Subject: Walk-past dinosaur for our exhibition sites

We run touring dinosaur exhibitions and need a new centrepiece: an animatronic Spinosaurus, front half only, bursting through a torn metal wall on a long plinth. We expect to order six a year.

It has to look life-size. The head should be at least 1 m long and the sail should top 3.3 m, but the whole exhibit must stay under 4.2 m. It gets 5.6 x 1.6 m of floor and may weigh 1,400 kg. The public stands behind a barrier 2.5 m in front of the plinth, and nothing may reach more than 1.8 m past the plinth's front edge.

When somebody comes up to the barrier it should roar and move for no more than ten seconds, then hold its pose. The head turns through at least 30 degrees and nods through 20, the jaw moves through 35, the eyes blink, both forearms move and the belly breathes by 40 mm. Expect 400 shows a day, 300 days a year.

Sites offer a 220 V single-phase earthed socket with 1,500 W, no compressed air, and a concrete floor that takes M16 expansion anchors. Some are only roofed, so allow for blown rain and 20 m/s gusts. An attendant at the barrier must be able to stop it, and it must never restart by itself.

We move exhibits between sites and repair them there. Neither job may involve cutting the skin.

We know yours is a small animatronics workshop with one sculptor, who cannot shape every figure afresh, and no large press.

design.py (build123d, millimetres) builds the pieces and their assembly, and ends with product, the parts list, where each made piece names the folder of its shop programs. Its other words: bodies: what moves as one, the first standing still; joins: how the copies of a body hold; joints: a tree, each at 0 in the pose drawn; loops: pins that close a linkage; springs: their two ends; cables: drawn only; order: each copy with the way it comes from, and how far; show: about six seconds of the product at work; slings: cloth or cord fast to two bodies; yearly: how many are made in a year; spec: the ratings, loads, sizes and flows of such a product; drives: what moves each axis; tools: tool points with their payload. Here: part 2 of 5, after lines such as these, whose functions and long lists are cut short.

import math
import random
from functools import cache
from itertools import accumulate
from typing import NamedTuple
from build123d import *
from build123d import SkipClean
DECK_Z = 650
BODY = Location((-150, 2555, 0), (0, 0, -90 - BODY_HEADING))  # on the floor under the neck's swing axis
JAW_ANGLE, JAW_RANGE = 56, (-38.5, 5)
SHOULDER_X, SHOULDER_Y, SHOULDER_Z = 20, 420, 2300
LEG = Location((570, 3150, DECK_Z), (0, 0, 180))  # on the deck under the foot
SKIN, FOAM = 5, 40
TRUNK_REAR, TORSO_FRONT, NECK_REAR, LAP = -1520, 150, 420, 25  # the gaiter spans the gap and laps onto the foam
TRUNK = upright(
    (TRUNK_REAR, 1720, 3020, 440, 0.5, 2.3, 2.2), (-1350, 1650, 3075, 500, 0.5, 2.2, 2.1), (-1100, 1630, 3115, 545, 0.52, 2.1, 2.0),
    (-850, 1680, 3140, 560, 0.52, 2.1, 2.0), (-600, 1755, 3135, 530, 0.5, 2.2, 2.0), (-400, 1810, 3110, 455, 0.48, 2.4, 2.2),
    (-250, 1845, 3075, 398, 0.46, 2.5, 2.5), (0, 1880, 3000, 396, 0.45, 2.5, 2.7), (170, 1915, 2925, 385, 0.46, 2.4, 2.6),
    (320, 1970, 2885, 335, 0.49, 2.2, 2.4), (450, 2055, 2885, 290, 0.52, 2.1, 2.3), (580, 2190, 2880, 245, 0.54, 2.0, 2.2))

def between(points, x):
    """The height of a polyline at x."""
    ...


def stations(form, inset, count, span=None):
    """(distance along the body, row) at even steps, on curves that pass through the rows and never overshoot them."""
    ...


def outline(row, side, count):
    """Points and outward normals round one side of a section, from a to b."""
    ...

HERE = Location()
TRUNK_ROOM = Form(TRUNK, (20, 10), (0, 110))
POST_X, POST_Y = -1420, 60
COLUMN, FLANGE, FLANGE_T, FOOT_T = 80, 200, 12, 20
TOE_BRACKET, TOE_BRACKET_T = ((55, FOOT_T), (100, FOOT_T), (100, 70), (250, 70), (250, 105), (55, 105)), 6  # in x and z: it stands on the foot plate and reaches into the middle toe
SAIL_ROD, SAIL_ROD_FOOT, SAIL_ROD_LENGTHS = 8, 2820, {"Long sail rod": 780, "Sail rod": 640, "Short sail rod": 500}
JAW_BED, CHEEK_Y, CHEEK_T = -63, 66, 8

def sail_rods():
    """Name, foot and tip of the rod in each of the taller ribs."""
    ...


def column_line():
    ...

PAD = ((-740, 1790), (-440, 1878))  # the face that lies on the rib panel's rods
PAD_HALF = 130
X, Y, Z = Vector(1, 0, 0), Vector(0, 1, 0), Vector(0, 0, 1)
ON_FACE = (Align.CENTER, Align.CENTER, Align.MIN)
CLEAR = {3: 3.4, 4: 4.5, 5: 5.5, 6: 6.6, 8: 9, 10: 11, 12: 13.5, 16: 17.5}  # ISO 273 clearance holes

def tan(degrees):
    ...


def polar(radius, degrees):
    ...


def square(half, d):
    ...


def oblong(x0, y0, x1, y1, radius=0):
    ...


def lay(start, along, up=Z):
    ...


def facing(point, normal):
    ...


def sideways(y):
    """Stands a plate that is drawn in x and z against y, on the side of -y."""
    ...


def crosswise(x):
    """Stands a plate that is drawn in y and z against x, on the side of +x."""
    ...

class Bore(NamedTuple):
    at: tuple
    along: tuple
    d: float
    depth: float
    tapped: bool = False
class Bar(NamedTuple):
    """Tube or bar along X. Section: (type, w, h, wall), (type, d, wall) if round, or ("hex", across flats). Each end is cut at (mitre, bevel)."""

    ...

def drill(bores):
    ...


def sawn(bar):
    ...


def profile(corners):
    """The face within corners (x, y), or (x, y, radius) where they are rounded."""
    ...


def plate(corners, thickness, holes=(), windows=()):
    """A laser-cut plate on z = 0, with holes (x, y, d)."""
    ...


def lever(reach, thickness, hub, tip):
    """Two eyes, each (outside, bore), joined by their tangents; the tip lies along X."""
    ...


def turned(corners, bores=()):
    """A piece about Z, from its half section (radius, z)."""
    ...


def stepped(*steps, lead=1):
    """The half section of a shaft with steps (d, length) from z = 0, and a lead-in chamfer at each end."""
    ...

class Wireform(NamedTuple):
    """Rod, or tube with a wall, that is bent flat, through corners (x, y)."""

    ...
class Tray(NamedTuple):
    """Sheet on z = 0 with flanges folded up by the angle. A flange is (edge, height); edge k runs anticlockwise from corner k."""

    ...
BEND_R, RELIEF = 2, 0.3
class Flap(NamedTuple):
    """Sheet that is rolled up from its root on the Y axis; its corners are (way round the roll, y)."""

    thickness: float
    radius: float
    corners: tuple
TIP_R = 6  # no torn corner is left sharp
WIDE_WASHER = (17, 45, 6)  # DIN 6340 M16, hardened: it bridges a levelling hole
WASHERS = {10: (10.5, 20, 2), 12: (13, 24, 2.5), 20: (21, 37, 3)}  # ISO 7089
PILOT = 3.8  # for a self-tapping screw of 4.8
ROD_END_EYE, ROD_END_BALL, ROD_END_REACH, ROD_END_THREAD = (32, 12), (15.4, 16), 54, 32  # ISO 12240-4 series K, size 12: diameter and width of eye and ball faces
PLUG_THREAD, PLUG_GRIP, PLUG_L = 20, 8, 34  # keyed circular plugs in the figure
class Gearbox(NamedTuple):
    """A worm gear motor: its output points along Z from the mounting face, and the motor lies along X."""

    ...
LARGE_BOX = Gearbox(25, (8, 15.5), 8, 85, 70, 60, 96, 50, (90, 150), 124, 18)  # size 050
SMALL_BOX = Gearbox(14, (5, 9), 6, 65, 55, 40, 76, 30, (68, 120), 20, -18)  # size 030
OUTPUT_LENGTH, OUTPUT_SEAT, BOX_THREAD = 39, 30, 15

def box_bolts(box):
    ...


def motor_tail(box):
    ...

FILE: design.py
def motor_socket(box):
    return facing(motor_tail(box) + Y * box.socket, X)


@cache
def gear_motor(box):
    tail = motor_tail(box)
    with BuildPart() as part:
        with BuildSketch(Plane.XY.offset(-4)):
            with Locations((0, box.centres / 4)):
                RectangleRounded(2 * box.half, 2 * box.half + box.centres / 2, 12)
        extrude(amount=4 - box.width)
        for d, rise in ((box.circle + 14, -4), (box.pilot, 3)):
            with BuildSketch():
                Circle(d / 2)
            extrude(amount=rise)
        for d, reach in ((box.motor[0], box.motor[1]), (0.7 * box.motor[0], tail.X)):
            with BuildSketch(Plane(tail, z_dir=-X)):
                Circle(d / 2)
            extrude(amount=reach)
        with Locations(motor_socket(box)):
            Cylinder(PLUG_THREAD / 2, PLUG_GRIP, align=ON_FACE)
        drill([Bore((0, 0, 3), -Z, box.shaft + 0.1, OUTPUT_SEAT + 3), *(Bore((x, y, 0), -Z, box.bolt, BOX_THREAD) for x, y in box_bolts(box))])
    return part.part


@cache
def output_shaft(box):
    """With its key toward -X."""
    with BuildPart() as part:
        with BuildSketch(Plane.XY.offset(-OUTPUT_SEAT)):
            Circle(box.shaft / 2)
        extrude(amount=OUTPUT_SEAT + OUTPUT_LENGTH)
        with Locations((-box.key[1] / 2, 0, OUTPUT_LENGTH - 18)):
            Box(box.key[1], box.key[0], 18, align=ON_FACE)
    return part.part


class Bearing(NamedTuple):
    """A housed insert bearing about Z, its balls on z = 0 and its locking collar toward +Z."""

    bore: float
    inner: tuple  # the inner ring's ends
    housing: tuple  # diameter, width
    centre: float  # from the base
    base: tuple  # length, width, thickness
    bolts: float  # between centres
    bolt: float
    hole: float  # wide, so that the shaft can be lined up


# Each collar has two set screws, of which one is drawn
UCP205 = Bearing(25, (-14.3, 19.8), (70, 24), 36.5, (140, 38, 15), 105, 10, 13)
UCP207 = Bearing(35, (-17.5, 25.4), (90, 30), 47.6, (167, 48, 18), 127, 12, 17)
UCF208 = Bearing(40, (-19, 30.2), (104, 30), 21, (130, 130, 15), 102, 12, 16)
RING_WALL = 6


def collar_screw(bearing):
    return Bore((0, bearing.bore / 2 + RING_WALL, bearing.inner[1] - 3.6), -Y, 6, RING_WALL + 1)


def inner_ring(bearing):
    r, (low, high) = bearing.bore / 2, bearing.inner
    out = r + RING_WALL
    return turned(((r, low), (out, low), (out, -4), (out + 4, -4), (out + 4, 4), (out, 4), (out, high), (r, high)), (collar_screw(bearing),))


def bearing_bolts(bearing):
    """Where each bolt's washer bears."""
    half, up = bearing.bolts / 2, bearing.base[2] - bearing.centre
    return [Pos(x, y, up) for x, y, _ in square(half, 0)] if bearing is UCF208 else [facing((x, up, 0), Y) for x in (-half, half)]


@cache
def housing(bearing):
    flanged, seat = bearing is UCF208, bearing.bore / 2 + RING_WALL + 0.05
    with BuildPart() as part:
        Cylinder(bearing.housing[0] / 2, bearing.housing[1])
        with BuildSketch(Plane.XY.offset(-bearing.centre) if flanged else Plane((0, -bearing.centre, 0), x_dir=X, z_dir=Y)):
            RectangleRounded(*bearing.base[:2], 10)
        extrude(amount=bearing.base[2])
        Cylinder(seat, 100, mode=Mode.SUBTRACT)
        Cylinder(seat + 4, 8.1, mode=Mode.SUBTRACT)
        with Locations(*bearing_bolts(bearing)):
            Hole(bearing.hole / 2, bearing.base[2])
    return part.part


BUFFER_D, BUFFER_H, BUFFER_STUD = 40, 30, 10
EYE_REACH, EYE_SHANK = 70, 55  # DIN 444 LB M10


def rubber_buffer():
    return turned(((0, -BUFFER_STUD), (4, -BUFFER_STUD), (4, 0), (BUFFER_D / 2, 0), (BUFFER_D / 2, BUFFER_H), (0, BUFFER_H)))


@cache
def eye_bolt():
    with BuildPart() as part:
        Cylinder(5, EYE_REACH, align=ON_FACE)
        with Locations(facing((0, 0, EYE_REACH), Y)):
            Cylinder(10, 12)
            Hole(5, 12)
    return part.part


# ---------------------------------------------------------------- putting it together
PLACES, BODIES, JOINS, JOINTS, LOOPS, DRIVES = {}, {"frame": []}, [], [], [], []


def point(place, *local):
    return [round(v, 4) for v in (place * Pos(*local)).position]


def direction(place, way):
    return [round(v, 6) for v in ((place * Pos(way)).position - place.position).normalized()]


def join(kind, copy, *others):
    JOINS.extend([copy, other, kind] for other in others)


def hinge(name, on, moves, place, **words):
    """A joint about the Z axis of that place."""
    JOINTS.append({"name": name, "type": "hinge", "on": on, "moves": moves, "at": point(place, 0, 0, 0), "axis": direction(place, Z), **words})


class Bench:
    """A stretch of the order of assembly. Places and ways are given in the bench's own frame."""

    def __init__(self, name, frame=HERE, body="frame"):
        self.name, self.frame, self.body, self.steps = name, frame, body, []

    def enter(self, piece, place, body=None):
        PLACES.setdefault(piece, []).append(self.frame * place)
        copy = f"{piece}-{len(PLACES[piece])}"
        BODIES.setdefault(body or self.body, []).append(copy)
        return copy

    def step(self, copies, way, travel, then=()):
        """then: further moves on the way out."""
        moves = [list(Vector(direction(self.frame, move)) * move.length) for move in (way.normalized() * travel, *then)]
        self.steps.append({"put": list(copies), **({"path": moves} if then else {"from": direction(self.frame, way), "travel": travel})})
        return copies

    def each(self, piece, places, way=Z, travel=300, body=None, then=(), **joins):
        """Copies that go on in one step; joins: kind = the copies that each of them is joined to."""
        copies = self.step([self.enter(piece, place, body) for place in places], way, travel, then)
        for kind, others in joins.items():
            for copy in copies:
                join(kind, copy, *([others] if isinstance(others, str) else others))
        return copies

    def put(self, piece, place, *how, **words):
        return self.each(piece, [place], *how, **words)[0]

    def axial(self, piece, places, travel=40, body=None, **words):
        """Screws, nuts, pins and bushes, which come along their own axis."""
        return self.each(piece, places, Vector(direction(places[0], Z)), travel, body, **words)

    def take(self, group, way=Z, travel=500, then=()):
        self.steps.append({"group": group.name, "steps": group.steps})
        self.step([f"@{group.name}"], way, travel, then)

    def at(self, frame, body="frame"):
        """The same bench, worked at in another frame."""
        other = Bench(self.name, frame, body)
        other.steps = self.steps
        return other

    def bearing(self, name, bearing, place, carrier, body=None):
        """Slides a housed bearing onto its shaft, and locks its collar."""
        self.step([self.enter(f"{name} housing", place, carrier), self.enter(f"{name} ring", place, body)], Vector(direction(place, Z)), 300)
        self.axial("Set screw M6x6", [place * facing(collar_screw(bearing).at, Y)], 12, body)

    def bolt_down(self, bearing, places, length):
        seats = [place * seat for place in places for seat in bearing_bolts(bearing)]
        self.axial(f"Washer M{bearing.bolt}", seats, 10)
        self.axial(f"Bolt M{bearing.bolt}x{length}", [seat * Pos(0, 0, WASHERS[bearing.bolt][2]) for seat in seats])


# ---------------------------------------------------------------- plinth
PLINTH_L, PLINTH_W, CORNER, BAND = 5000, 1360, 155, 295
DECK_T, SHEET, COVER_T = 2, 1.5, 1
SKIRT_H, DECK_SEAM = DECK_Z - BAND, 2415
TUBE, TUBE_WALL = 40, 2
LIGHT_TUBE, TRUSS_TUBE, SILL_TUBE, BEAM_TUBE = ("box", TUBE, TUBE, TUBE_WALL), ("box", TUBE, TUBE, 3), ("box", 100, 50, 4), ("box", 50, 100, 4)
JOIST_TUBE = ("box", TUBE, 80, TUBE_WALL)
FRAME_END, SILL_W, SILL_H = 160, SILL_TUBE[1], SILL_TUBE[2]
FRAME_L, FRAME_W, RAIL_Z = PLINTH_L - 2 * FRAME_END, PLINTH_W - 2 * (DECK_T + TUBE), DECK_Z - DECK_T - TUBE / 2
RAIL_XS = (DECK_T + TUBE / 2, PLINTH_W - DECK_T - TUBE / 2)
SKIRT_POSTS, BEAM_YS, SKIRT_SCREW_ZS = (180, 1300, 2300), (2985, 3275), (110, 320)
POST_YS = (*SKIRT_POSTS, *(PLINTH_L - y for y in SKIRT_POSTS), *BEAM_YS)
LADDER_PITCH = 600
NEAR_LADDERS, FAR_LADDERS = ([first + k * LADDER_PITCH for k in range(count)] for first, count in ((600, 4), (3620, 3)))
WALL_BOLT_YS = [y + LADDER_PITCH / 2 for y in NEAR_LADDERS[:-1] + FAR_LADDERS[:-1]]
# Three feet of each wall are bolted through a joist, close behind the panel. The near wall so bears 5 kN m; a gust of 20 m/s gives 2.2
FOOT_BOLT_XS = dict(zip(NEAR_LADDERS[1:] + FAR_LADDERS, (1170, 1055, 920, 1170, 1170, 920)))  # by the y of each foot
WALL_WASHER = (60, 36, 5)  # it bears on both side walls of a tube
ANCHOR_YS, LUG = (400, 2000, 3400, 4600), 80
POST = BODY * Pos(POST_X, POST_Y, DECK_Z)
SEAT_T, SEAT_HALF, SEAT_YS, FLANGE_BOLTS = 20, 125, (2950, 3290), 75


def through(xs, high=TUBE):
    """M12 holes through both walls of a tube."""
    return tuple(Bore((x, 0, high / 2), -Z, CLEAR[12], high) for x in xs)


def flange_bolts(place):
    return [place * Pos(x, y, 0) for x, y, _ in square(FLANGE_BOLTS, 0)]


def holes_at(places, d, frame=HERE):
    return tuple((*point(frame.inverse() * place, 0, 0, 0)[:2], d) for place in places)


BARS = {
    "Sill": Bar(SILL_TUBE, FRAME_L),
    "Sill tie": Bar(LIGHT_TUBE, PLINTH_W - 2 * (DECK_T + SILL_W)),
    "Plinth post": Bar(LIGHT_TUBE, RAIL_Z - TUBE / 2 - SILL_H, bores=tuple(Bore((z - SILL_H, 0, TUBE / 2), -Z, PILOT, 5) for z in SKIRT_SCREW_ZS)),
    "Top rail": Bar(LIGHT_TUBE, FRAME_L, bores=through([y - FRAME_END for y in WALL_BOLT_YS])),
    "Joist": Bar(JOIST_TUBE, FRAME_W, bores=through(sorted({x - DECK_T - TUBE for x in FOOT_BOLT_XS.values()}), JOIST_TUBE[2])),
    "Beam": Bar(BEAM_TUBE, FRAME_W)}

INSET = DECK_T + BEND_R
CUT_OFF = CORNER + INSET * tan(22.5)
UPSIDE_DOWN = lay((0, 0, DECK_Z), Y, -Z)
RAIL_BOLTS, FOOT_BOLTS = [lay((RAIL_XS[1], y, DECK_Z), Y) for y in WALL_BOLT_YS], [Pos(x, y, DECK_Z) for y, x in FOOT_BOLT_XS.items()]
DECK_HOLES = holes_at(RAIL_BOLTS + FOOT_BOLTS, CLEAR[12], UPSIDE_DOWN) + holes_at(flange_bolts(LEG) + flange_bolts(POST), CLEAR[16], UPSIDE_DOWN)
SKIRT_SET = DECK_T - SHEET
BAND_H = BAND - DECK_T
TRAYS = {  # the plinth's seams are welded and ground
    "Near deck": Tray(DECK_T, ((CORNER, INSET), (DECK_SEAM, INSET), (DECK_SEAM, PLINTH_W), (0, PLINTH_W), (0, CORNER), (CORNER - INSET, INSET)),
                      ((0, BAND - INSET),), tuple(hole for hole in DECK_HOLES if hole[0] < DECK_SEAM)),
    "Far deck": Tray(DECK_T, oblong(DECK_SEAM, INSET, PLINTH_L, PLINTH_W), ((0, BAND - INSET),), tuple(hole for hole in DECK_HOLES if hole[0] > DECK_SEAM)),
    "Near band": Tray(DECK_T, oblong(0, 0, PLINTH_W - CUT_OFF, BAND_H), ((1, 216),), (), 45),
    "Near skirt": Tray(SHEET, oblong(DECK_T, 0, PLINTH_W - CUT_OFF, SKIRT_H), ((1, 215),), (), 45)}
FRONT_SKIRT_L, REAR_SKIRT_L = (PLINTH_L - CUT_OFF) / 2, PLINTH_L / 2


def seat(place, hole):
    x = place.position.X
    return plate(oblong(x - SEAT_HALF, SEAT_YS[0], x + SEAT_HALF, SEAT_YS[1], 10), SEAT_T, holes_at(flange_bolts(place), hole))


def make_leg_seat():
    return seat(LEG, CLEAR[16])


def make_post_seat():
    return seat(POST, 16)


def make_wall_washer():
    length, width, thickness = WALL_WASHER
    return plate(oblong(-length / 2, -width / 2, length / 2, width / 2, 4), thickness, ((0, 0, CLEAR[12]),))


def make_anchor_lug():
    return plate(((0, -LUG / 2), (LUG, -LUG / 2, 15), (LUG, LUG / 2, 15), (0, LUG / 2)), 10, ((LUG / 2 + 5, 0, CLEAR[16]),))  # for an M16 expansion bolt, which the site provides


def make_rear_band():
    return plate(oblong(0, 0, PLINTH_L / 2 - DECK_T, BAND_H), COVER_T)


def make_far_band():
    return plate(((DECK_T, 0), (PLINTH_W, 0), (PLINTH_W, BAND_H), (DECK_T, BAND_H, BEND_R)), DECK_T)


def make_front_skirt():
    return plate(oblong(0, 0, FRONT_SKIRT_L, SKIRT_H), SHEET)


def make_far_skirt():
    return plate(oblong(DECK_T, 0, PLINTH_W - DECK_T, SKIRT_H), SHEET)


def make_rear_skirt():
    return plate(oblong(0, 0, REAR_SKIRT_L - 0.5, SKIRT_H - 1), COVER_T, tuple((y, z, CLEAR[5]) for y in SKIRT_POSTS for z in SKIRT_SCREW_ZS))


site = Bench("site")
sills = site.each("Sill", [lay((x, FRAME_END, SILL_H / 2), Y) for x in (DECK_T + SILL_W / 2, PLINTH_W - DECK_T - SILL_W / 2)])
site.each("Sill tie", [Pos(DECK_T + SILL_W, y, SILL_H / 2) for y in (POST_YS[0], POST_YS[1], POST_YS[4], POST_YS[3])], weld=sills)
site.each("Anchor lug", [lay((DECK_T + SILL_W, y, 0), X) for y in ANCHOR_YS], weld=sills[0])
site.each("Anchor lug", [lay((PLINTH_W - DECK_T - SILL_W, y, 0), -X) for y in ANCHOR_YS], weld=sills[1])
posts = [site.each("Plinth post", [lay((x, y, SILL_H), Z, X) for y in POST_YS], Z, 700, weld=sill) for x, sill in zip(RAIL_XS, sills)]
rails = [site.put("Top rail", lay((x, FRAME_END, RAIL_Z), Y), weld=row) for x, row in zip(RAIL_XS, posts)]
site.each("Joist", [Pos(DECK_T + TUBE, y, DECK_Z - DECK_T - JOIST_TUBE[2] / 2) for y in (POST_YS[0], *NEAR_LADDERS, *FAR_LADDERS)], weld=rails)
SEAT_Z = DECK_Z - DECK_T - SEAT_T
beams = [site.put("Beam", Pos(DECK_T + TUBE, y, SEAT_Z - BEAM_TUBE[2] / 2), weld=[row[POST_YS.index(y)] for row in posts]) for y in BEAM_YS]
for name in ("Leg seat", "Post seat"):
    site.put(name, Pos(0, 0, SEAT_Z), weld=beams)
decks = [site.put(name, UPSIDE_DOWN, Z, 500, weld=rails) for name in ("Near deck", "Far deck")]
join("weld", *decks)
for y, deck in zip((CUT_OFF, CUT_OFF + FRONT_SKIRT_L), decks):
    site.put("Front skirt", lay((SKIRT_SET, y, 0), Y, X), -X, weld=[sills[0], deck])
for y, deck in zip((DECK_T, PLINTH_L / 2), decks):
    site.put("Rear band", lay((PLINTH_W - DECK_T, y, SKIRT_H), Y, X), X, weld=[rails[1], deck])
band = site.put("Near band", lay((PLINTH_W, 0, SKIRT_H), -X, Y), -Y, 400, weld=decks[0])
site.put("Near skirt", lay((PLINTH_W, SKIRT_SET, 0), -X, Y), -Y, 400, weld=band)
band = site.put("Far band", lay((0, PLINTH_L, SKIRT_H), X, -Y), Y, weld=decks[1])
site.put("Far skirt", lay((0, PLINTH_L - SKIRT_SET, 0), X, -Y), Y, weld=band)

# ---------------------------------------------------------------- torn wall
WALL_EDGE, NEAR_L, NEAR_HEADING, TORN_HEADING = Vector(1230, 580, DECK_Z), 1250, 11, 13
NEAR_WAY, TORN_WAY = (Vector(*polar(1, 90 + heading)) for heading in (NEAR_HEADING, TORN_HEADING))
CREASE = WALL_EDGE + NEAR_WAY * (NEAR_L + 0.1)
FLAP_ROOT = 180  # from the crease
NEAR_TOP = ((0, 2760), (165, 2812), (340, 2870), (530, 2903), (780, 2930), (1005, 2943), (NEAR_L, 2958))
TEAR = ((1040, 0), (1015, 700), (998, 1000, TIP_R), (802, 974, TIP_R), (792, 905), (771, 871), (744, 887), (740, 935, TIP_R), (627, 957), (480, 1080), (330, 1300), (300, 2300),
        (380, 2560), (624, 2660, TIP_R), (579, 2856, TIP_R), (426, 2921), (FLAP_ROOT, 2985), (0, NEAR_TOP[-1][1]))
TREAD_PANELS = {"Near panel": ((0, 0), (NEAR_L, 0), *NEAR_TOP[::-1]), "Torn panel": ((0, 0), *TEAR)}
# The tread is embossed, for no tread plate is stocked, and is left off the flaps and the folded pillar, which rolls and brake would flatten
TREAD_LUG, TREAD_PITCH, TREAD_MARGIN = (34, 4, 1.5), 60, 55  # a lug's top and its height
GREAT_FLAP = ((0, 1100), (100, 1122), (190, 1112), (270, 1135), (350, 1144), (388, 1225), (325, 1285), (281, 1338), (348, 1298), (415, 1240), (544, 1217),
              (600, 1287), (545, 1429), (459, 1592), (413, 1734), (315, 1779), (306, 1814), (355, 1810), (395, 1855), (384, 1969), (438, 2029), (514, 2116),
              (533, 2217), (479, 2305), (426, 2391), (417, 2471), (345, 2532), (329, 2589), (242, 2650), (157, 2706), (74, 2742), (0, 2752))
LOW_FLAP = ((0, 935), (90, 931), (345, 960), (450, 988), (605, 1040), (630, 1195), (450, 1190), (405, 1128), (126, 1098), (0, 1090))
FLAPS = {name: Flap(thickness, radius, tuple((s, -h) for s, h in corners)) for name, thickness, radius, corners in (("Great flap", 3, 400, GREAT_FLAP), ("Low flap", 6, 700, LOW_FLAP))}
ROOT_SET = 10  # from a flap's root to the middle of the post that it is plug-welded to, through the panel
PILLAR_X, PILLAR_Y, PILLAR_W, FAR_X, FAR_H = 760, 4400, 450, 1050, 2620
FAR_TEAR = ((1000, 0), (1000, 780, TIP_R), (880, 850), (700, 830), (540, 960), (480, 1500), (470, 2150), (560, 2420), (500, FAR_H, TIP_R), (0, FAR_H))
FAR_FLAP = (4050, 4350)  # where its root lies along the plinth, and its datum above the floor
RUNG_ZS, WALL_TOP, FAR_TOP = (DECK_Z + TUBE / 2, 1242, 1830, 2427, 3014, 3343), 3390, 3200
POST_FACE, BAY = RAIL_XS[1] - TUBE / 2, LADDER_PITCH - TUBE
TRAYS["Pillar"] = Tray(SHEET, oblong(SHEET + BEND_R, 0, PILLAR_W, FAR_H), ((3, FAR_X - PILLAR_X - SHEET - BEND_R),))


STUD = ("rect", 50, 3)  # flat bar that stiffens the near panel at each ladder


def behind(start, heading, y, depth=SHEET + STUD[2]):
    """Where a rung meets the back of a near panel, and how that slants."""
    return start.X - (y - start.Y) * tan(heading) + depth / math.cos(math.radians(heading)) - 0.02, -heading


LADDERS = {  # y: rung, where it meets the panel, its mitre, and which levels have one
    NEAR_LADDERS[0]: ("Edge rung", *behind(WALL_EDGE, NEAR_HEADING, NEAR_LADDERS[0]), (0, 1, 2, 3, 4, 5)),
    NEAR_LADDERS[1]: ("Short rung", *behind(WALL_EDGE, NEAR_HEADING, NEAR_LADDERS[1]), (0, 1, 3, 5)),
    NEAR_LADDERS[2]: ("Middle rung", *behind(WALL_EDGE, NEAR_HEADING, NEAR_LADDERS[2]), (0, 1, 3, 5)),
    NEAR_LADDERS[3]: ("Long rung", *behind(CREASE, TORN_HEADING, NEAR_LADDERS[3], SHEET), (0, 1, 5)),
    FAR_LADDERS[0]: ("Far rung", FAR_X + SHEET, 0, (0, 1)),
    FAR_LADDERS[1]: ("Far rung", FAR_X + SHEET, 0, (0, 2, 4)),
    FAR_LADDERS[2]: ("Pillar rung", PILLAR_X + SHEET, 0, (0, 2, 4))}
BARS |= {name: Bar(LIGHT_TUBE, POST_FACE - x, (mitre, 0), bores=through([FOOT_BOLT_XS[y] - x] if y in FOOT_BOLT_XS else [])) for y, (name, x, mitre, _) in LADDERS.items()}
BARS |= {name: Bar(LIGHT_TUBE, len(ys) * LADDER_PITCH - BAY, bores=through([(k + 0.5) * LADDER_PITCH + TUBE / 2 for k in range(len(ys) - 1)]))
         for name, ys in (("Near wall rail", NEAR_LADDERS), ("Far wall rail", FAR_LADDERS))}
BARS |= {"Near wall post": Bar(LIGHT_TUBE, WALL_TOP - DECK_Z - TUBE), "Far wall post": Bar(LIGHT_TUBE, FAR_TOP - DECK_Z - TUBE),
         "Wall stud": Bar(STUD, WALL_TOP - DECK_Z), "Wall tie": Bar(LIGHT_TUBE, BAY), "Wall brace": Bar(LIGHT_TUBE, BAY * math.sqrt(2), (-45, 0), (-45, 0))}

NEAR_ROOT, FAR_ROOT = lay(CREASE, -TORN_WAY) * Pos(-FLAP_ROOT - ROOT_SET, SHEET + TUBE / 2, -DECK_Z), lay((FAR_X + SHEET + TUBE / 2, FAR_FLAP[0] - ROOT_SET, 0), Y)
BARS |= {"Near flap post": Bar(LIGHT_TUBE, RUNG_ZS[5] - RUNG_ZS[1] + TUBE), "Far flap post": Bar(LIGHT_TUBE, RUNG_ZS[4] - RUNG_ZS[2] + TUBE),
         "Near flap tie": Bar(LIGHT_TUBE, (NEAR_ROOT.position.Y - NEAR_LADDERS[2] - TUBE / 2) / TORN_WAY.Y - TUBE / 2, end=(TORN_HEADING, 0)),
         "Far flap tie": Bar(LIGHT_TUBE, FAR_LADDERS[1] - FAR_ROOT.position.Y - TUBE)}


def tread(name):
    """x, y and slant of each lug that lies whole on the panel, and not under the flaps' roots or on the long rung's plug weld."""
    face, reach = profile(TREAD_PANELS[name]), TREAD_PITCH / 3
    size, rung = face.bounding_box().size, ((NEAR_LADDERS[3] - CREASE.Y) / TORN_WAY.Y, RUNG_ZS[1] - DECK_Z)
    for i, x in enumerate(range(TREAD_MARGIN, int(size.X), TREAD_PITCH)):
        for j, y in enumerate(range(TREAD_MARGIN, int(size.Y), TREAD_PITCH)):
            rooted = -reach < x - FLAP_ROOT < TREAD_PITCH + reach and LOW_FLAP[0][1] - reach < y < GREAT_FLAP[-1][1] + reach
            covered = name == "Torn panel" and (rooted or math.dist((x, y), rung) < TUBE)
            if not covered and all(face.is_inside((x + dx, y + dy, 0)) for dx, dy, _ in square(reach, 0)):
                yield x, y, 45 * (-1) ** (i + j)


@cache
def tread_panel(name):
    """Sheet with its lugs pressed out toward -Z. Their walls slope at 45 degrees, and the back is the front moved by the thickness."""
    (length, width, high), sheet = TREAD_LUG, plate(TREAD_PANELS[name], SHEET)
    places = [Pos(x, y) * Rot(0, 0, slant) for x, y, slant in tread(name)]
    top, root = ([(x, y, out - high) for x, y, _ in oblong(-length / 2 - out, -width / 2 - out, length / 2 + out, width / 2 + out)] for out in (0, high))
    lug = [Face(Wire.make_polygon(corners)) for corners in (top, *((root[k - 1], root[k], top[k], top[k - 1]) for k in range(4)))]
    flat, *rim, _ = sheet.faces().sort_by(Axis.Z)
    front = [Face(flat.outer_wire(), [Wire.make_polygon(root).moved(place) for place in places]), *(face.moved(place) for place in places for face in lug)]
    return Part([Solid(Shell([*front, *rim, *(face.moved(Pos(0, 0, SHEET)) for face in front)]))])


def make_near_panel():
    return tread_panel("Near panel")


def make_torn_panel():
    return tread_panel("Torn panel")


def make_pillar_side():
    return plate(oblong(PILLAR_X + SHEET, 0, FAR_X, FAR_H), SHEET)


def make_far_panel():
    return plate(((0, 0), *FAR_TEAR), SHEET)


def wall_frame(side, ladders, tie_z):
    """The bench, and the rungs of each ladder."""
    bench = Bench(f"{side.lower()} wall")
    rail = bench.put(f"{side} wall rail", lay((RAIL_XS[1], ladders[0] - TUBE / 2, RUNG_ZS[0]), Y))
    uprights = bench.each(f"{side} wall post", [lay((RAIL_XS[1], y, DECK_Z + TUBE), Z, X) for y in ladders], weld=rail)
    for y, pair in zip(ladders, zip(uprights, uprights[1:])):
        bench.put("Wall tie", lay((RAIL_XS[1], y + TUBE / 2, tie_z), Y), X, weld=pair)
    bench.put("Wall brace", lay((RAIL_XS[1], ladders[-2] + TUBE / 2, DECK_Z + 3 * TUBE), Y + Z, -X), X, weld=uprights[-2:])
    return bench, [[bench.put(name, Pos(x, y, RUNG_ZS[k]), -X, 100, weld=post if k else rail) for k in levels]
                   for y, post in zip(ladders, uprights) for name, x, _, levels in [LADDERS[y]]]


def flap_post(bench, side, root, rungs, levels):
    ties = [bench.put(f"{side} flap tie", root * Pos(TUBE / 2, 0, RUNG_ZS[k]), -X, 100, weld=rung) for k, rung in zip(levels, rungs)]
    return bench.put(f"{side} flap post", root * lay((0, 0, RUNG_ZS[levels[0]] - TUBE / 2), Z, X), -X, 100, weld=ties)


near_wall, near_rungs = wall_frame("Near", NEAR_LADDERS, RUNG_ZS[5])
near_post = flap_post(near_wall, "Near", NEAR_ROOT, near_rungs[2][1:], (1, 3, 5))
NEAR_PANEL = lay(WALL_EDGE, NEAR_WAY, NEAR_WAY.cross(Z))
studs = [near_wall.put("Wall stud", NEAR_PANEL * lay((max((y + TUBE / 2 - 1 - WALL_EDGE.Y) / NEAR_WAY.Y, STUD[1]) - STUD[1] / 2, 0, SHEET + STUD[2] / 2), Y), -X, weld=rungs)
         for y, rungs in zip(NEAR_LADDERS[:3], near_rungs)]
near_panel = near_wall.put("Near panel", NEAR_PANEL, -X, 600, weld=studs)
torn_panel = near_wall.put("Torn panel", lay(CREASE, TORN_WAY, TORN_WAY.cross(Z)), Z.cross(TORN_WAY), 300, weld=[near_panel, near_post, *near_rungs[3]])
for name in FLAPS:
    near_wall.put(name, lay(CREASE + TORN_WAY * (FLAP_ROOT + 5), TORN_WAY, Z.cross(TORN_WAY)), -X, 500, weld=torn_panel)
far_wall, far_rungs = wall_frame("Far", FAR_LADDERS, RUNG_ZS[4])
far_post = flap_post(far_wall, "Far", FAR_ROOT, far_rungs[1][1:], (2, 4))
far_panel = far_wall.put("Far panel", lay((FAR_X + SHEET, PILLAR_Y + SHEET, DECK_Z), -Y, -X), -X, 600, weld=[far_post, *far_rungs[0], *far_rungs[1]])
pillar = far_wall.put("Pillar", lay((PILLAR_X, PILLAR_Y, DECK_Z), Y, X), -X, 500, weld=[far_panel, *far_rungs[2]])
far_wall.put("Pillar side", lay((0, PILLAR_Y + PILLAR_W, DECK_Z), X, -Y), Y, weld=pillar)
far_wall.put("Great flap", lay((FAR_X, *FAR_FLAP), -Y, -X), -X, 500, weld=far_panel)

class Drive(NamedTuple):
    """A gear motor whose crank turns one way and rocks a lever through a rod."""

    name: str  # of its crank and rod
    frame: Location  # on the motor plate's face at the lever's axis: Z out of the face, X along the lever at mid stroke
    hand: int  # to which side of the lever the rod leaves
    reach: float
    throw: float
    rod: float
    box: Gearbox
    motor: Vector  # the way the motor points
    watts: float
    ratio: float
    wall: float = 10
    stands: float = 0  # the lever's angle from mid stroke, as drawn


PLATE, THICK_PLATE, WELD_PLAY, KEY_PLAY = 10, 12, 0.3, 0.3
PIN, CRANK_T, LEVER_TOP, COLLAR = 12, 15, 30, 6  # LEVER_TOP: from the motor plate to the outer face of crank and lever
PIN_ROOT = 15  # the end of a crank pin that stands in its crank or lever
ROD_LIFT, WASHER_LIFT, COTTER_LIFT, COTTER = 14.2, 22.5, 26.6, 3  # from that face; ROD_LIFT: to the rod's axis
ROD_BAR, ROD_GRIP, ROD_TAPPED = ("hex", 19), 18, 26  # each rod end stands ROD_GRIP deep, and is screwed up to 5 in or out to centre the stroke
MOTOR_RPM, WORM_EFFICIENCY, CURRENT_LIMIT = 3000, 0.45, 1.5  # CURRENT_LIMIT: a small motor's driver gives so many times the rated torque at most; a large one's is limited to rated current

CHORD_Y, CHORD_ZS, TRUSS_FRONT = 130, (2080, 2790), 80
FRAME_XS = tuple(-120 - 345 * k for k in range(5))
LOW_TOP, HIGH_TOP = (z + TUBE / 2 for z in CHORD_ZS)
INSIDE_Y, OUTSIDE_Y, UNDERSIDE = CHORD_Y - TUBE / 2, CHORD_Y + TUBE / 2, CHORD_ZS[0] - TUBE / 2
SWING_RANGE, LIFT_RANGE, BREATH_RANGE, BLINK = 18, 12.5, 3.1, 80
ARM_RANGES = {1: (-22, 2), -1: (-12, 12)}  # the left hand stays back, out of the way of the open jaw
TABLE_Z = 2450
LIFT_X, LIFT_Z = 150, TABLE_Z + UCP207.centre
RIB_HINGE, RIB_ARM_Y = Vector(FRAME_XS[0], 0, 2020), 45
RIB_WAY = Vector(PAD[0][0] - PAD[1][0], 0, PAD[0][1] - PAD[1][1]).normalized()


def level(degrees):
    return Vector(*polar(1, degrees))


def pitched(degrees):
    return Vector(polar(1, degrees)[0], 0, polar(1, degrees)[1])


SWING = Drive("Swing", lay((0, 0, 2684), level(-104)), -1, 100, 31, 350, LARGE_BOX, -X, 200, 300)
LIFT = Drive("Lift", lay((LIFT_X, PLATE / 2, LIFT_Z), pitched(-30), Y), 1, 200, 43.5, 240, LARGE_BOX, Z, 250, 400)
BITE = Drive("Jaw", lay((0, CHEEK_Y, 0), pitched(150), -Y), -1, 90, 33.5, 200, SMALL_BOX, X, 120, 100, CHEEK_T, sum(JAW_RANGE) / 2)
CLAW = {side: Drive("Arm", lay((SHOULDER_X, side * (OUTSIDE_Y + PLATE), SHOULDER_Z), Z, Y * side), -side, 115, 24, 300, SMALL_BOX, -Z, 60, 150, PLATE, side * sum(ends) / 2)
        for side, ends in ARM_RANGES.items()}
BREATH = Drive("Rib", lay(RIB_HINGE + Y * (RIB_ARM_Y + PLATE - LEVER_TOP), RIB_WAY, Y), 1, 450, 25, 230, SMALL_BOX, Z, 60, 200)
CRANKED, LINKAGES = {drive.name: drive for drive in (SWING, LIFT, BITE, CLAW[1], BREATH)}, {}
ROD_SET = ROD_END_REACH - ROD_GRIP  # from a pin to the bar's end
BARS |= {f"{name} rod": Bar(ROD_BAR, length, bores=(Bore((0, 0, 0), X, PIN, ROD_TAPPED, True), Bore((length, 0, 0), -X, PIN, ROD_TAPPED, True)))
         for name, drive in CRANKED.items() for length in [drive.rod - 2 * ROD_SET]}
ROD_PILOT = (10.2, ROD_TAPPED + 4)  # the tap drill, and its depth


def crank_centre(drive):
    """So placed that the lever swings as far each way."""
    return Vector(math.sqrt(drive.reach ** 2 - drive.throw ** 2), drive.hand * drive.rod)


def box_place(drive):
    return lay(point(drive.frame * Pos(crank_centre(drive)), 0, 0, -drive.wall), drive.motor, direction(drive.frame, Z))


def box_holes(drive, place):
    """The holes for the gear motor, in a plate at that place. Its pilot takes the side load, so the narrow webs beside the bolts carry none."""
    box = box_place(drive)
    return holes_at([box], drive.box.pilot + WELD_PLAY, place) + holes_at([box * Pos(x, y, 0) for x, y in box_bolts(drive.box)], CLEAR[drive.box.bolt], place)


def lever_place(drive):
    return drive.frame * Rot(0, 0, drive.stands) * Pos(0, 0, LEVER_TOP - PLATE)


def lever_pin(drive):
    return lever_place(drive) * Pos(drive.reach, 0, PLATE)


def crank_set_screw(drive):
    return Bore((-drive.box.key[1] - 10, 0, CRANK_T / 2), X, 6, 14, True)


def crank_blank(drive):
    return lever(drive.throw, CRANK_T, (2 * (drive.box.key[1] + 10), drive.box.shaft), (28, PIN_ROOT))


@cache
def crank(name):
    drive = CRANKED[name]
    blank, (key_w, key_top) = crank_blank(drive), drive.box.key
    with BuildPart() as part:
        add(blank)
        with BuildSketch():
            Rectangle(key_top + KEY_PLAY, key_w, align=(Align.MAX, Align.CENTER))  # DIN 6885 keyway
        extrude(amount=CRANK_T, mode=Mode.SUBTRACT)
        drill([crank_set_screw(drive)])
    return part.part


def rod(name):
    bar = BARS[f"{name} rod"]
    return sawn(bar._replace(bores=bar.bores + tuple(Bore(bore.at, bore.along, *ROD_PILOT) for bore in bar.bores)))


def cross_hole(z, d, hole):
    return Bore((d / 2, 0, z), -X, hole, d)


TURNED = {"Crank pin": (stepped((PIN_ROOT - 0.06, PLATE), (18, COLLAR), (PIN - 0.06, ROD_END_BALL[1] + 10)), (cross_hole(PLATE + COTTER_LIFT, PIN, COTTER),))}


def weld_pin(bench, place, into):
    """Located by its reamed hole and its collar, and plug-welded from behind."""
    return bench.axial("Crank pin", [place * Pos(0, 0, -PLATE)], 15, weld=into)[0]


def secure(bench, place, pin, body, disc="Washer M12", lift=COTTER_LIFT - WASHER_LIFT, cotter="Roll pin 3x20", length=20, then=()):
    """A washer at that place on a pin, and the spring pin behind it."""
    bench.axial(disc, [place], 12, body, then=then)
    bench.axial(cotter, [place * lay((-length / 2, 0, lift), Z, X)], 35, body, press=pin)


def fit_motor(bench, label, drive, carrier, *then, draw=45):
    """Bolts on the gear motor, and gives its two parts. draw: how far it comes off its plate before it goes on its way out."""
    place, bolt = box_place(drive), drive.box.bolt
    parts = bench.step([bench.enter(f"{drive.name} gear motor", place, carrier), bench.enter(f"{drive.name} motor shaft", crank_place(drive, -drive.wall), f"{label} crank")],
                       Vector(direction(place, -Z)), draw, then)
    bench.axial(f"Bolt M{bolt}x20", [place * Pos(x, y, drive.wall) for x, y in box_bolts(drive.box)], 25, carrier)
    return parts


def elbow(way, near, far, hand):
    """The heading of the first of two links that together span way."""
    return math.degrees(math.atan2(way.Y, way.X) + hand * math.acos((near ** 2 + way.length ** 2 - far ** 2) / (2 * near * way.length)))


def parked(drive):
    """The crank's angle as drawn, to which its home switch is set."""
    return elbow(Vector(*polar(drive.reach, drive.stands)) - crank_centre(drive), drive.throw, drive.rod, 1)


def rocked(drive, turn):
    """How far the lever has moved once the crank has turned so far."""
    return elbow(crank_centre(drive) + Vector(*polar(drive.throw, parked(drive) + turn)), drive.reach, drive.rod, -drive.hand) - drive.stands


def crank_speed(drive):
    """Degrees a second."""
    return 6 * MOTOR_RPM / drive.ratio


def crank_place(drive, lift):
    return drive.frame * Pos(crank_centre(drive) + Z * lift) * Rot(0, 0, parked(drive))


def fit_linkage(bench, label, drive, carrier, rocker, rocker_pin, motor, *then):
    """Crank, rod and the motor's plug, and the joints that they make."""
    out, arm_place = Vector(direction(drive.frame, Z)), crank_place(drive, LEVER_TOP - CRANK_T)
    ends = [arm_place * Pos(drive.throw, 0, CRANK_T), lever_pin(drive)]
    aside = Bench(f"{label} crank", bench.frame, f"{label} crank")
    pin = weld_pin(aside, ends[0], aside.put(f"{drive.name} crank", arm_place))
    bench.take(aside, out, 16, then)
    bench.axial("Set screw M6x10", [arm_place * facing(crank_set_screw(drive).at, -X)], 15, aside.body)
    place = lay(ends[0].position + out * ROD_LIFT, ends[1].position - ends[0].position, out)
    aside = Bench(f"{label} rod", bench.frame, f"{label} rod")
    aside.put(f"{drive.name} rod", place * Pos(ROD_SET, 0, 0))
    for eye_place in (place, place * lay((drive.rod, 0, 0), -X)):
        way = Vector(direction(eye_place, -X))
        aside.put("Thin nut M12", eye_place * lay((ROD_SET, 0, 0), Y, -X), way, 10)
        aside.put("Rod end", eye_place, way, ROD_END_THREAD)
    bench.take(aside, out, 28, then)
    for end, copy, body in zip(ends, (pin, rocker_pin), (f"{label} crank", rocker)):
        secure(bench, end * Pos(0, 0, WASHER_LIFT), copy, body, then=then)
    bench.axial("Motor plug", [box_place(drive) * motor_socket(drive.box)], PLUG_GRIP + 2, carrier)
    hinge(f"{label} crank", carrier, f"{label} crank", bench.frame * arm_place)
    hinge(f"{label} rod", f"{label} crank", f"{label} rod", bench.frame * place)
    LOOPS.append({"between": [f"{label} rod", rocker], "at": point(bench.frame * place, drive.rod, 0, 0), "axis": direction(bench.frame, out)})
    pace = max(abs(rocked(drive, turn + 1) - rocked(drive, turn)) for turn in range(360))  # near mid stroke, where the lever is fastest and weakest
    torque = min(drive.watts * WORM_EFFICIENCY / math.radians(crank_speed(drive)), drive.box.torque) / pace
    DRIVES.append({"joint": label, "by": motor, "rated": round(torque), "peak": round(torque if drive.box is LARGE_BOX else CURRENT_LIMIT * torque), "speed": round(pace * crank_speed(drive), 1)})
    LINKAGES[label] = drive, Vector(direction(bench.frame, out))


# ---------------------------------------------------------------- leg column, rear post and torso truss
COLUMN_TUBE, HIP_PLATE_T, DIAGONAL_LEAN = ("box", COLUMN, COLUMN, 4), 20, 20
COLUMN_TOP = UNDERSIDE - HIP_PLATE_T - FLANGE_T - DECK_Z
POST_RISE, LEVELLING_HOLE, POST_STUD = 28, 28, 90  # the post's foot stands on levelling nuts: 6 to each side, 7 up or down, and tilt take up what welding leaves
LIFTING_LUG, LUG_EYE_XS = (230, TUBE - 2 * TRUSS_TUBE[3] - WELD_PLAY, 16), {1: 205, -1: TRUNK_REAR - 110}  # length, height, eye; the eyes, by the way that they point
UPRIGHT_L, COVER_SCREW_ZS = CHORD_ZS[1] - CHORD_ZS[0] - TUBE, (2160, 2435, 2710)
SPEAKER_Z, SENSOR_Z, SPEAKER_EARS, SENSOR_EARS = 1230, 1480, 95, 45
SWING_D, LIFT_D, SHOULDER_D = UCF208.bore, UCP207.bore, UCP205.bore

SHOULDER_BEARING_YS, SHELF_Z = (218, 305), SHOULDER_Z - UCP205.centre
OVERTRAVEL = 2  # degrees from the end of a neck range to its buffer
TAIL_HALF, SWING_STOP_ARM, SWING_BUFFER_RISE = 15, 75, 23
SWING_BUFFERS = [Rot(0, 0, -side * (SWING_RANGE + OVERTRAVEL))  # the yoke's tail meets each squarely
                 * lay((-SWING_STOP_ARM, side * (TAIL_HALF + BUFFER_H), LOW_TOP + THICK_PLATE + SWING_BUFFER_RISE), X * side, -Y * side) for side in (1, -1)]
JUNCTION, JUNCTION_EARS, TRUSS_EARTH = Pos(-1040, 0, UNDERSIDE), 85, Pos(-1125, -85, UNDERSIDE)
HOOP_D, HOOP_BED, HOOP_ZS = 8, 3, (2075, CHORD_ZS[1])  # HOOP_BED: how deep a hoop lies in the foam
TORSO_HOOP_D, TORSO_HOOP_WALL = 14, 1.5  # tube to EN 10305-3: these hoops carry the torso's foam and skin
RIB_PIVOT = lay(RIB_HINGE, RIB_WAY, Y)


def mitred(section, points, first=None, last=None):
    """Bars and their places along a line (x, z), mitred where they meet. first, last: the normals of the faces at its ends."""
    corners = [Vector(x, 0, z) for x, z in points]
    ways = [(b - a).normalized() for a, b in zip(corners, corners[1:])]
    normals = [first or ways[0], *(a + b for a, b in zip(ways, ways[1:])), last or ways[-1]]
    return [(Bar(section, (b - a).length, *((-math.degrees(math.atan(n.dot(Y.cross(way)) / n.dot(way))), 0) for n in ends)), lay(a, way, Y))
            for a, b, way, *ends in zip(corners, corners[1:], ways, normals, normals[1:])]


def hoop(x, start, low=None, way=-1, room=TRUNK_ROOM, inset=SKIN + FOAM, d=HOOP_D, short=5, tube_wall=0):
    """Half a hoop, in y and z: out from start, down (or up) inside the foam, and back in at the height low, or else on to so far short of the middle."""
    row = stations(room, inset + d / 2 - HOOP_BED, 1, (x, x + 1))[0][1]
    wall = [(z, y) for (_, y, z), _ in outline(row, 1, room.grid[1])]
    bow = [(y, z) for z, y in wall[::way] if (z - start[1]) * way > 40 and z > (low or 0) + 40]
    end = [(between(wall, low), low), (start[0], low)] if low else [(short + 20, z := bow.pop()[1] - 3 * way), (short, z)]
    corners = tuple((round(y, 1), round(z, 1)) for y, z in (start, (between(wall, start[1]), start[1]), *bow, *end))
    return Wireform(d, (2 if tube_wall else 1.5) * d, corners, tube_wall)


def hoop_place(x, side):
    return lay((x, 0, 0), Y * side, X * side)


(BARS["Foot column"], FOOT_COLUMN), (BARS["Leg column"], LEG_COLUMN) = mitred(COLUMN_TUBE, (*column_line(), (column_line()[1][0], COLUMN_TOP)), Z)
POST_SCREW_ZS = [z + side * ears for z, ears in ((SPEAKER_Z, SPEAKER_EARS), (SENSOR_Z, SENSOR_EARS)) for side in (1, -1)]
BARS |= {"Rear post": Bar(COLUMN_TUBE, COLUMN_TOP - POST_RISE - FLANGE_T, bores=tuple(Bore((z - DECK_Z - POST_RISE - FLANGE_T, 0, COLUMN / 2), -Z, 4, 10, True) for z in POST_SCREW_ZS)),
         "Chord": Bar(TRUSS_TUBE, TRUSS_FRONT - TRUNK_REAR), "Cross tube": Bar(TRUSS_TUBE, 2 * INSIDE_Y), "Upright": Bar(TRUSS_TUBE, UPRIGHT_L),
         "Rear upright": Bar(LIGHT_TUBE, UPRIGHT_L, bores=tuple(Bore((z - LOW_TOP, 0, TUBE / 2), -Z, PILOT, 5) for z in COVER_SCREW_ZS)),
         "Diagonal": Bar(TRUSS_TUBE, UPRIGHT_L / polar(1, DIAGONAL_LEAN)[0], (DIAGONAL_LEAN, 0), (DIAGONAL_LEAN, 0)),
         "Sail rail": Bar(("rect", 8, 40), FRAME_XS[0] - TRUNK_REAR + 10), "Rib bar": Bar(("round", HOOP_D), 2 * PAD_HALF - 10)}
BARS |= {name: Bar(("round", SAIL_ROD), length) for name, length in SAIL_ROD_LENGTHS.items()}
HOOP_XS = dict(zip(("Shoulder hoop", "Chest hoop", "Belly hoop", "Hip hoop", "Rear hoop"), FRAME_XS))
WIRES = {name: hoop(x, (OUTSIDE_Y, HOOP_ZS[1]), HOOP_ZS[0], d=TORSO_HOOP_D, tube_wall=TORSO_HOOP_WALL) for name, x in HOOP_XS.items()}
HIP_FLANGE, POST_FLANGE = LEG * Pos(column_line()[1][0], 0, COLUMN_TOP), POST * Pos(0, 0, COLUMN_TOP)
SWING_PLATE = Pos(0, 0, SWING.frame.position.Z - PLATE)
SHOULDER_PLATE = sideways(OUTSIDE_Y + PLATE)
RIB_PLATE = sideways(BREATH.frame.position.Y)


def flange(thickness, hole):
    return plate(oblong(-FLANGE / 2, -FLANGE / 2, FLANGE / 2, FLANGE / 2, 15), thickness, (*square(FLANGE_BOLTS, hole), (0, 0, 20)))


def make_flange():
    return flange(FLANGE_T, CLEAR[16])


def make_foot_plate():
    """Bolted from under the deck, so that the figure lifts off the plinth with its skin whole."""
    return flange(FOOT_T, 16)


def make_toe_bracket():
    """The toes are glued to it, so that they lift off with the leg"""
    return plate(TOE_BRACKET, TOE_BRACKET_T)


def make_levelling_flange():
    return flange(FLANGE_T, LEVELLING_HOLE)


def make_lifting_lug():
    """Welded into the end of an upper chord. The front pair lies under the gaiters, the rear pair stands through the cover."""
    length, high, eye_d = LIFTING_LUG
    return plate(oblong(20 - length, -high / 2, 20, high / 2, 12), THICK_PLATE, ((0, 0, eye_d),))


def make_hip_plate():
    holes = holes_at(flange_bolts(HIP_FLANGE), 16, BODY) + holes_at([JUNCTION * Pos(0, side * JUNCTION_EARS, 0) for side in (1, -1)], 4) + holes_at([TRUSS_EARTH], 6)
    return plate(((-1220, -290, 25), (-955, -300, 25), (-955, OUTSIDE_Y - 10, 15), (-1180, OUTSIDE_Y - 10, 15)), HIP_PLATE_T, holes)


def make_post_plate():
    return plate(oblong(TRUNK_REAR, 10 - OUTSIDE_Y, POST_X + FLANGE / 2, POST_Y + FLANGE / 2 + 5, 15), HIP_PLATE_T, holes_at(flange_bolts(POST_FLANGE), 16, BODY))


def make_bearing_plate():
    """The yoke slides in through its slot."""
    rear, side, slot = FRAME_XS[0] + TUBE / 2, OUTSIDE_Y - 10, THRUST_COLLAR[1] / 2 + 2
    corners = ((rear, -side), (TRUSS_FRONT, -side, 10), (TRUSS_FRONT, -slot, 5), (-slot, -slot, slot - 1), (-slot, slot, slot - 1), (TRUSS_FRONT, slot, 5), (TRUSS_FRONT, side, 10), (rear, side))
    return plate(corners, THICK_PLATE, square(UCF208.bolts / 2, UCF208.bolt))


def make_stop_lug():
    """It stands on the lower bearing plate, and backs a swing buffer"""
    half = BUFFER_D / 2
    return plate(((-half, -SWING_BUFFER_RISE), (half, -SWING_BUFFER_RISE), (half, half, 8), (-half, half, 8)), THICK_PLATE, ((0, 0, 8),))


def make_swing_motor_plate():
    return plate(oblong(FRAME_XS[1] - TUBE / 2, -INSIDE_Y, FRAME_XS[0] + TUBE / 2, INSIDE_Y), PLATE, box_holes(SWING, SWING_PLATE), (oblong(-280, -75, -140, 75, 20),))


def make_shoulder_plate():
    rear, front, low = FRAME_XS[1] - TUBE / 2, FRAME_XS[0] + TUBE / 2, LOW_TOP - 10
    corners = ((rear, low), (TRUSS_FRONT, low), (TRUSS_FRONT, SHELF_Z + 8), (front + 30, SHELF_Z + 8, 20), (front - 8, 2480), (rear, 2480))
    return plate(corners, PLATE, box_holes(CLAW[1], SHOULDER_PLATE), (oblong(rear + 50, low + 40, front - 50, 2330, 25),))


def make_shoulder_shelf():
    bolts = tuple((side * UCP205.bolts / 2, y, UCP205.bolt) for side in (1, -1) for y in SHOULDER_BEARING_YS)
    return plate(((-60, OUTSIDE_Y + PLATE), (60, OUTSIDE_Y + PLATE), (71, 195, 20), (71, 326, 8), (-71, 326, 8), (-71, 195, 20)), PLATE, bolts)


def make_shelf_gusset():
    return plate(((OUTSIDE_Y + PLATE, LOW_TOP + 10), (OUTSIDE_Y + 25, LOW_TOP + 10), (320, SHELF_Z - 25), (320, SHELF_Z - PLATE), (OUTSIDE_Y + PLATE, SHELF_Z - PLATE)), PLATE)


def make_rib_motor_plate():
    rear, front = FRAME_XS[2] + TUBE / 2, FRAME_XS[1] - TUBE / 2
    return plate(((rear, UNDERSIDE), (front, UNDERSIDE), (front, LOW_TOP), (-560, 2170, 20), (-675, 2170, 20), (rear, LOW_TOP)), PLATE, box_holes(BREATH, RIB_PLATE))


def make_rib_lug():
    return plate(((-20, -20, 15), (20, -20, 15), (20, UNDERSIDE - RIB_HINGE.Z), (-20, UNDERSIDE - RIB_HINGE.Z)), PLATE, ((0, 0, PIN + WELD_PLAY),))


def make_rear_cover():
    half = [(round(y), round(z)) for (_, y, z), _ in outline(TRUNK[0], 1, 16)]
    corners = tuple((y, z, 150) for y, z in half + [(-y, z) for y, z in half[-2:0:-1]])
    slots = tuple(oblong(side * CHORD_Y - 9, CHORD_ZS[1] - 19, side * CHORD_Y + 9, CHORD_ZS[1] + 19, 2) for side in (1, -1))
    return plate(corners, COVER_T, tuple((side * CHORD_Y, z, CLEAR[5]) for side in (1, -1) for z in COVER_SCREW_ZS), slots)


def on_flange(place, z, up=1):
    """The four bolts' places, so far above the flange's own."""
    return [bolt * facing((0, 0, z), Z * up) for bolt in flange_bolts(place)]


column = Bench("leg column", LEG)
lower = column.put("Foot column", FOOT_COLUMN, weld=column.put("Foot plate", HERE))
column.put("Toe bracket", sideways(TOE_BRACKET_T / 2), weld="Foot plate-1")
column.put("Flange", LEG.inverse() * HIP_FLANGE, weld=column.put("Leg column", LEG_COLUMN, weld=lower))
post = Bench("rear post", POST)
lower = post.put("Rear post", lay((0, 0, POST_RISE + FLANGE_T), Z, X), weld=post.put("Levelling flange", Pos(0, 0, POST_RISE)))
post.put("Flange", Pos(0, 0, COLUMN_TOP), weld=lower)
site.take(column)
site.axial("Bolt M16x40", on_flange(LEG, SEAT_Z - DECK_Z, -1), 350, then=[X * 1000])
site.axial("Stud M16x90", on_flange(POST, SEAT_Z - DECK_Z + 1 + POST_STUD))
site.each("Nut M16", on_flange(POST, POST_RISE - WIDE_WASHER[2], -1), Z, 80)
site.axial("Wide washer", on_flange(POST, POST_RISE - WIDE_WASHER[2]), 80)
site.take(post)

truss = Bench("truss", BODY)
low_chords = truss.each("Chord", [Pos(TRUNK_REAR, side * CHORD_Y, CHORD_ZS[0]) for side in (1, -1)])
low_tubes = truss.each("Cross tube", [lay((x, -INSIDE_Y, CHORD_ZS[0]), Y) for x in FRAME_XS], weld=low_chords)
uprights = [truss.each("Upright", [lay((x, side * CHORD_Y, LOW_TOP), Z, -X) for x in FRAME_XS[:-1]], Z, 700, weld=chord)
            + [truss.put("Rear upright", lay((FRAME_XS[-1], side * CHORD_Y, LOW_TOP), Z, -X), -X, weld=chord)] for side, chord in zip((1, -1), low_chords)]
high_chords = [truss.put("Chord", Pos(TRUNK_REAR, side * CHORD_Y, CHORD_ZS[1]), weld=row) for side, row in zip((1, -1), uprights)]
truss.put("Swing motor plate", SWING_PLATE, Z, 300, weld=uprights[0][:2] + uprights[1][:2])
high_tubes = truss.each("Cross tube", [lay((x, -INSIDE_Y, CHORD_ZS[1]), Y) for x in FRAME_XS], weld=high_chords)
for side, low, high in zip((1, -1), low_chords, high_chords):
    leans = [((a + b) / 2, way) for a, b, way in zip(FRAME_XS[1:], FRAME_XS[2:], (-1, 1, -1))]
    truss.each("Diagonal", [lay((x - way * UPRIGHT_L / 2 * tan(DIAGONAL_LEAN), side * CHORD_Y, LOW_TOP), pitched(90 - way * DIAGONAL_LEAN), Y * way) for x, way in leans],
               Y * side, weld=[low, high])
for name in ("Hip plate", "Post plate"):
    truss.put(name, Pos(0, 0, UNDERSIDE - HIP_PLATE_T), -Z, weld=low_chords)
low_plate = truss.put("Bearing plate", Pos(0, 0, LOW_TOP), X, weld=low_chords)
truss.each("Stop lug", [place * Pos(0, 0, -THICK_PLATE) for place in SWING_BUFFERS], weld=low_plate)
truss.put("Bearing plate", Pos(0, 0, HIGH_TOP), weld=high_chords)
truss.put("Rib motor plate", RIB_PLATE, -Z, weld=low_tubes[1:3])
truss.each("Rib lug", [sideways(y) * Pos(RIB_HINGE.X, RIB_HINGE.Z, 0) for y in (RIB_ARM_Y - 0.5, PLATE + 0.5 - RIB_ARM_Y)], -Z, weld=low_tubes[0])
for side, row, low, high in zip((1, -1), uprights, low_chords, high_chords):
    panel = truss.put("Shoulder plate", sideways(side * OUTSIDE_Y + PLATE * (side > 0)), Y * side, weld=[low, *row[:2]])
    shelf = truss.put("Shoulder shelf", lay((SHOULDER_X, 0, SHELF_Z - PLATE), X * side), Y * side, weld=panel)
    truss.put("Shelf gusset", hoop_place(SHOULDER_X - side * PLATE / 2, side), Y * side, weld=[panel, shelf])
for name, x in HOOP_XS.items():
    for side, low, high in zip((1, -1), low_chords, high_chords):
        truss.put(name, hoop_place(x, side), Y * side, weld=[low, high])
for side, chord in zip((1, -1), high_chords):
    for way, x in LUG_EYE_XS.items():
        truss.put("Lifting lug", lay((x, side * CHORD_Y - THICK_PLATE / 2, CHORD_ZS[1]), X * way, Y), X * way, weld=chord)
sail_rail = truss.put("Sail rail", Pos(TRUNK_REAR, SAIL_ROD / 2 + 4, HIGH_TOP + 20), weld=high_tubes)
rods = [truss.put(name, lay((foot[0], 0, foot[1]), (tip[0] - foot[0], 0, tip[1] - foot[1]), Y), -Y, weld=sail_rail) for name, foot, tip in sail_rods()]
site.take(truss, Z, 1000)
for place in (HIP_FLANGE, POST_FLANGE):
    site.axial("Bolt M16x30", on_flange(place, 0, -1), 40, then=[Vector(direction(place, X)) * 400])
for name, z in (("Wide washer", 0), ("Nut M16", WIDE_WASHER[2])):
    site.axial(name, on_flange(POST, POST_RISE + FLANGE_T + z), 60, then=[Vector(direction(POST, X)) * -400])

# ---------------------------------------------------------------- neck: swing yoke and lift beam
THRUST_COLLAR = (SWING_D + 0.1, 52, 27)  # bore, outside, height: it stands the yoke, 1.1 kN, on the inner ring of the lower flange bearing
TAIL_Z, STOP_Z, SWING_ENDS = LOW_TOP - UCF208.centre - UCF208.inner[0] + THRUST_COLLAR[2], 2580, (2045, 2880)
LIFT_BEARING_Y, NECK_BEAM, BEAM_Z, BEAM_XS, NECK_HOOP_X = 78, 50, 2710, (300, 480), 410
HEAD_FLANGE = (72, -64, 82)  # half width, and its lower and upper edge from the beam's axis
HEAD_BOLTS = [(y, z) for y in (-56, 56) for z in (-26, 66)]  # a socket of 24 passes the neck plates' welds, the hoops, the forks and the springs
HEAD_DOWELS, DOWEL = [(y, 20) for y in (-56, 56)], (8, 24)
NECK_HOOP_D, STAY_TUBE, THROAT_SLOPE = 12, ("box", 25, 25, 2), 34
HEAD_SOCKET, SOCKET_BRACKET_T, SOCKET_COLLAR = crosswise(NECK_HOOP_X) * Pos(-45, 2560, 0), 6, 3
SPRING_Y, SPRING_Z, FORK_X, EYE_BOLT_TAIL = 75, 2640, 420, 34  # with the head up, the nuts let a spring off until it is slack
SPRING_WIRE, SPRING_D, SPRING_COILS, SPRING_FREE = 8, 66, 23, 300
SPRING_SEATS = {1: -SWING_D / 2 - THICK_PLATE, -1: FORK_X + THICK_PLATE}  # by the way that each eye points: the face that its nut pulls on
SPRING_XS = [x + way * (EYE_REACH - EYE_BOLT_TAIL + 0.3) for way, x in SPRING_SEATS.items()]  # the middle of each hook's wire
LIFT_STOP_ARM, TAIL_TOP, TAIL_TIP = 105, STOP_Z - BUFFER_H - PLATE - LIFT_Z, 15
TAIL_TILT = Rot(0, 0, LIFT_RANGE + OVERTRAVEL)  # the pad on the neck plates' tails lies level as it meets its buffers
LIFT_BUFFERS = [facing((LIFT_X - LIFT_STOP_ARM, side * (NECK_BEAM + PLATE) / 2, STOP_Z), -Z) for side in (1, -1)]
STOP_HALF = (NECK_BEAM + PLATE + BUFFER_D) / 2
LIFT_PIVOT = lay((LIFT_X, 0, LIFT_Z), X, -Y)
LIFT_BEARINGS = [lay((LIFT_X, side * LIFT_BEARING_Y, LIFT_Z), -X * side, Y * side) for side in (1, -1)]
LIFT_PLATE, ON_SWING_SHAFT = sideways(PLATE / 2), (0, 0, SWING_D + WELD_PLAY)
LOCK_HOLE, LOCK_STOW = (125, -80), (80, 2380)  # from the lift axis, where an M16 bolt locks the neck to the lift motor plate; and x and z of where it is kept
TURNED |= {"Swing shaft": (stepped((SWING_D, SWING_ENDS[1] - SWING_ENDS[0])), ()), "Lift shaft": (stepped((LIFT_D, 2 * LIFT_BEARING_Y + 60)), ())}
BARS |= {"Neck beam": Bar(("box", NECK_BEAM, NECK_BEAM, 3), BEAM_XS[1] - BEAM_XS[0])}
WIRES["Neck hoop"] = hoop(NECK_HOOP_X, (NECK_BEAM / 2 + PLATE, BEAM_Z), d=NECK_HOOP_D, short=STAY_TUBE[1] / 2)
STAY_Z = WIRES["Neck hoop"].corners[-1][1] - NECK_HOOP_D / 2 - 1
BARS["Throat stay"] = Bar(STAY_TUBE, BEAM_Z - NECK_BEAM / 2 - STAY_Z, (THROAT_SLOPE, 0))  # from the beam down to the foot of both hoops


def make_thrust_collar():
    (bore, outside), high, lead = (d / 2 for d in THRUST_COLLAR[:2]), THRUST_COLLAR[2], 0.5
    return turned(((bore, lead), (bore + lead, 0), (outside, 0), (outside, high), (bore + lead, high), (bore, high - lead)))


def make_socket_bracket():
    return plate(((-20, -20, 10), (edge := -HEAD_SOCKET.position.Y - STAY_TUBE[1] / 2, -20), (edge, 20), (-20, 20, 10)), SOCKET_BRACKET_T, ((0, 0, PLUG_THREAD),))


def head_socket():
    r, top = PLUG_THREAD / 2, SOCKET_COLLAR + PLUG_GRIP
    return turned(((0, -16), (r, -16), (r, 0), (r + 4, 0), (r + 4, SOCKET_COLLAR), (r, SOCKET_COLLAR), (r, top), (0, top)))


def make_stop_tail():
    half = ((-98, -TAIL_HALF, 5), (-40, -TAIL_HALF, 10), (-25, -36, 15), (36, -36, 25))
    return plate((*half, *((x, -y, r) for x, y, r in half[::-1])), THICK_PLATE, (ON_SWING_SHAFT,))


def make_lift_motor_plate():
    low, high = TAIL_Z + THICK_PLATE, TABLE_Z - THICK_PLATE
    locks = ((LIFT_X + LOCK_HOLE[0], LIFT_Z + LOCK_HOLE[1], 16), (*LOCK_STOW, 16))
    corners = ((SWING_D / 2, low), (262, low, 20), (262, 2345, 30), (297, 2385, 20), (297, high, 15), (SWING_D / 2, high))
    return plate(corners, PLATE, box_holes(LIFT, LIFT_PLATE) + locks)


def make_yoke_table():
    half = ((-40, 45, 20), (55, 105, 15), (240, 105, 8), (240, 53, 8), (105, 53, 10))
    holes = holes_at([place * bolt for place in LIFT_BEARINGS for bolt in bearing_bolts(UCP207)], UCP207.bolt)
    return plate((*half, *((x, -y, r) for x, y, r in half[::-1])), THICK_PLATE, (ON_SWING_SHAFT, *holes))


def make_stop_shelf():
    return plate(oblong(-35, -STOP_HALF, LIFT_X - LIFT_STOP_ARM + BUFFER_D / 2, STOP_HALF, 15), SEAT_T, (ON_SWING_SHAFT, *holes_at(LIFT_BUFFERS, 8)))


def make_stop_pad():
    """It bridges the neck plates' tails, and takes the whole face of both buffers; its notch clears the swing shaft"""
    edge = BUFFER_D / 2
    half = ((edge, STOP_HALF, 8), (-edge, STOP_HALF, 8), (-edge, 24, 5))
    return plate((*half, (-4, 0, 15), *((x, -y, r) for x, y, r in half[::-1])), PLATE)


def slotted_end(half):
    """An eye bolt slides in from the side."""
    end, slot = SPRING_Y + 22, CLEAR[10] / 2
    return (end, -half, 8), (end, -slot, 2), (SPRING_Y - slot, -slot, slot - 0.5), (SPRING_Y - slot, slot, slot - 0.5), (end, slot, 2), (end, half, 8)
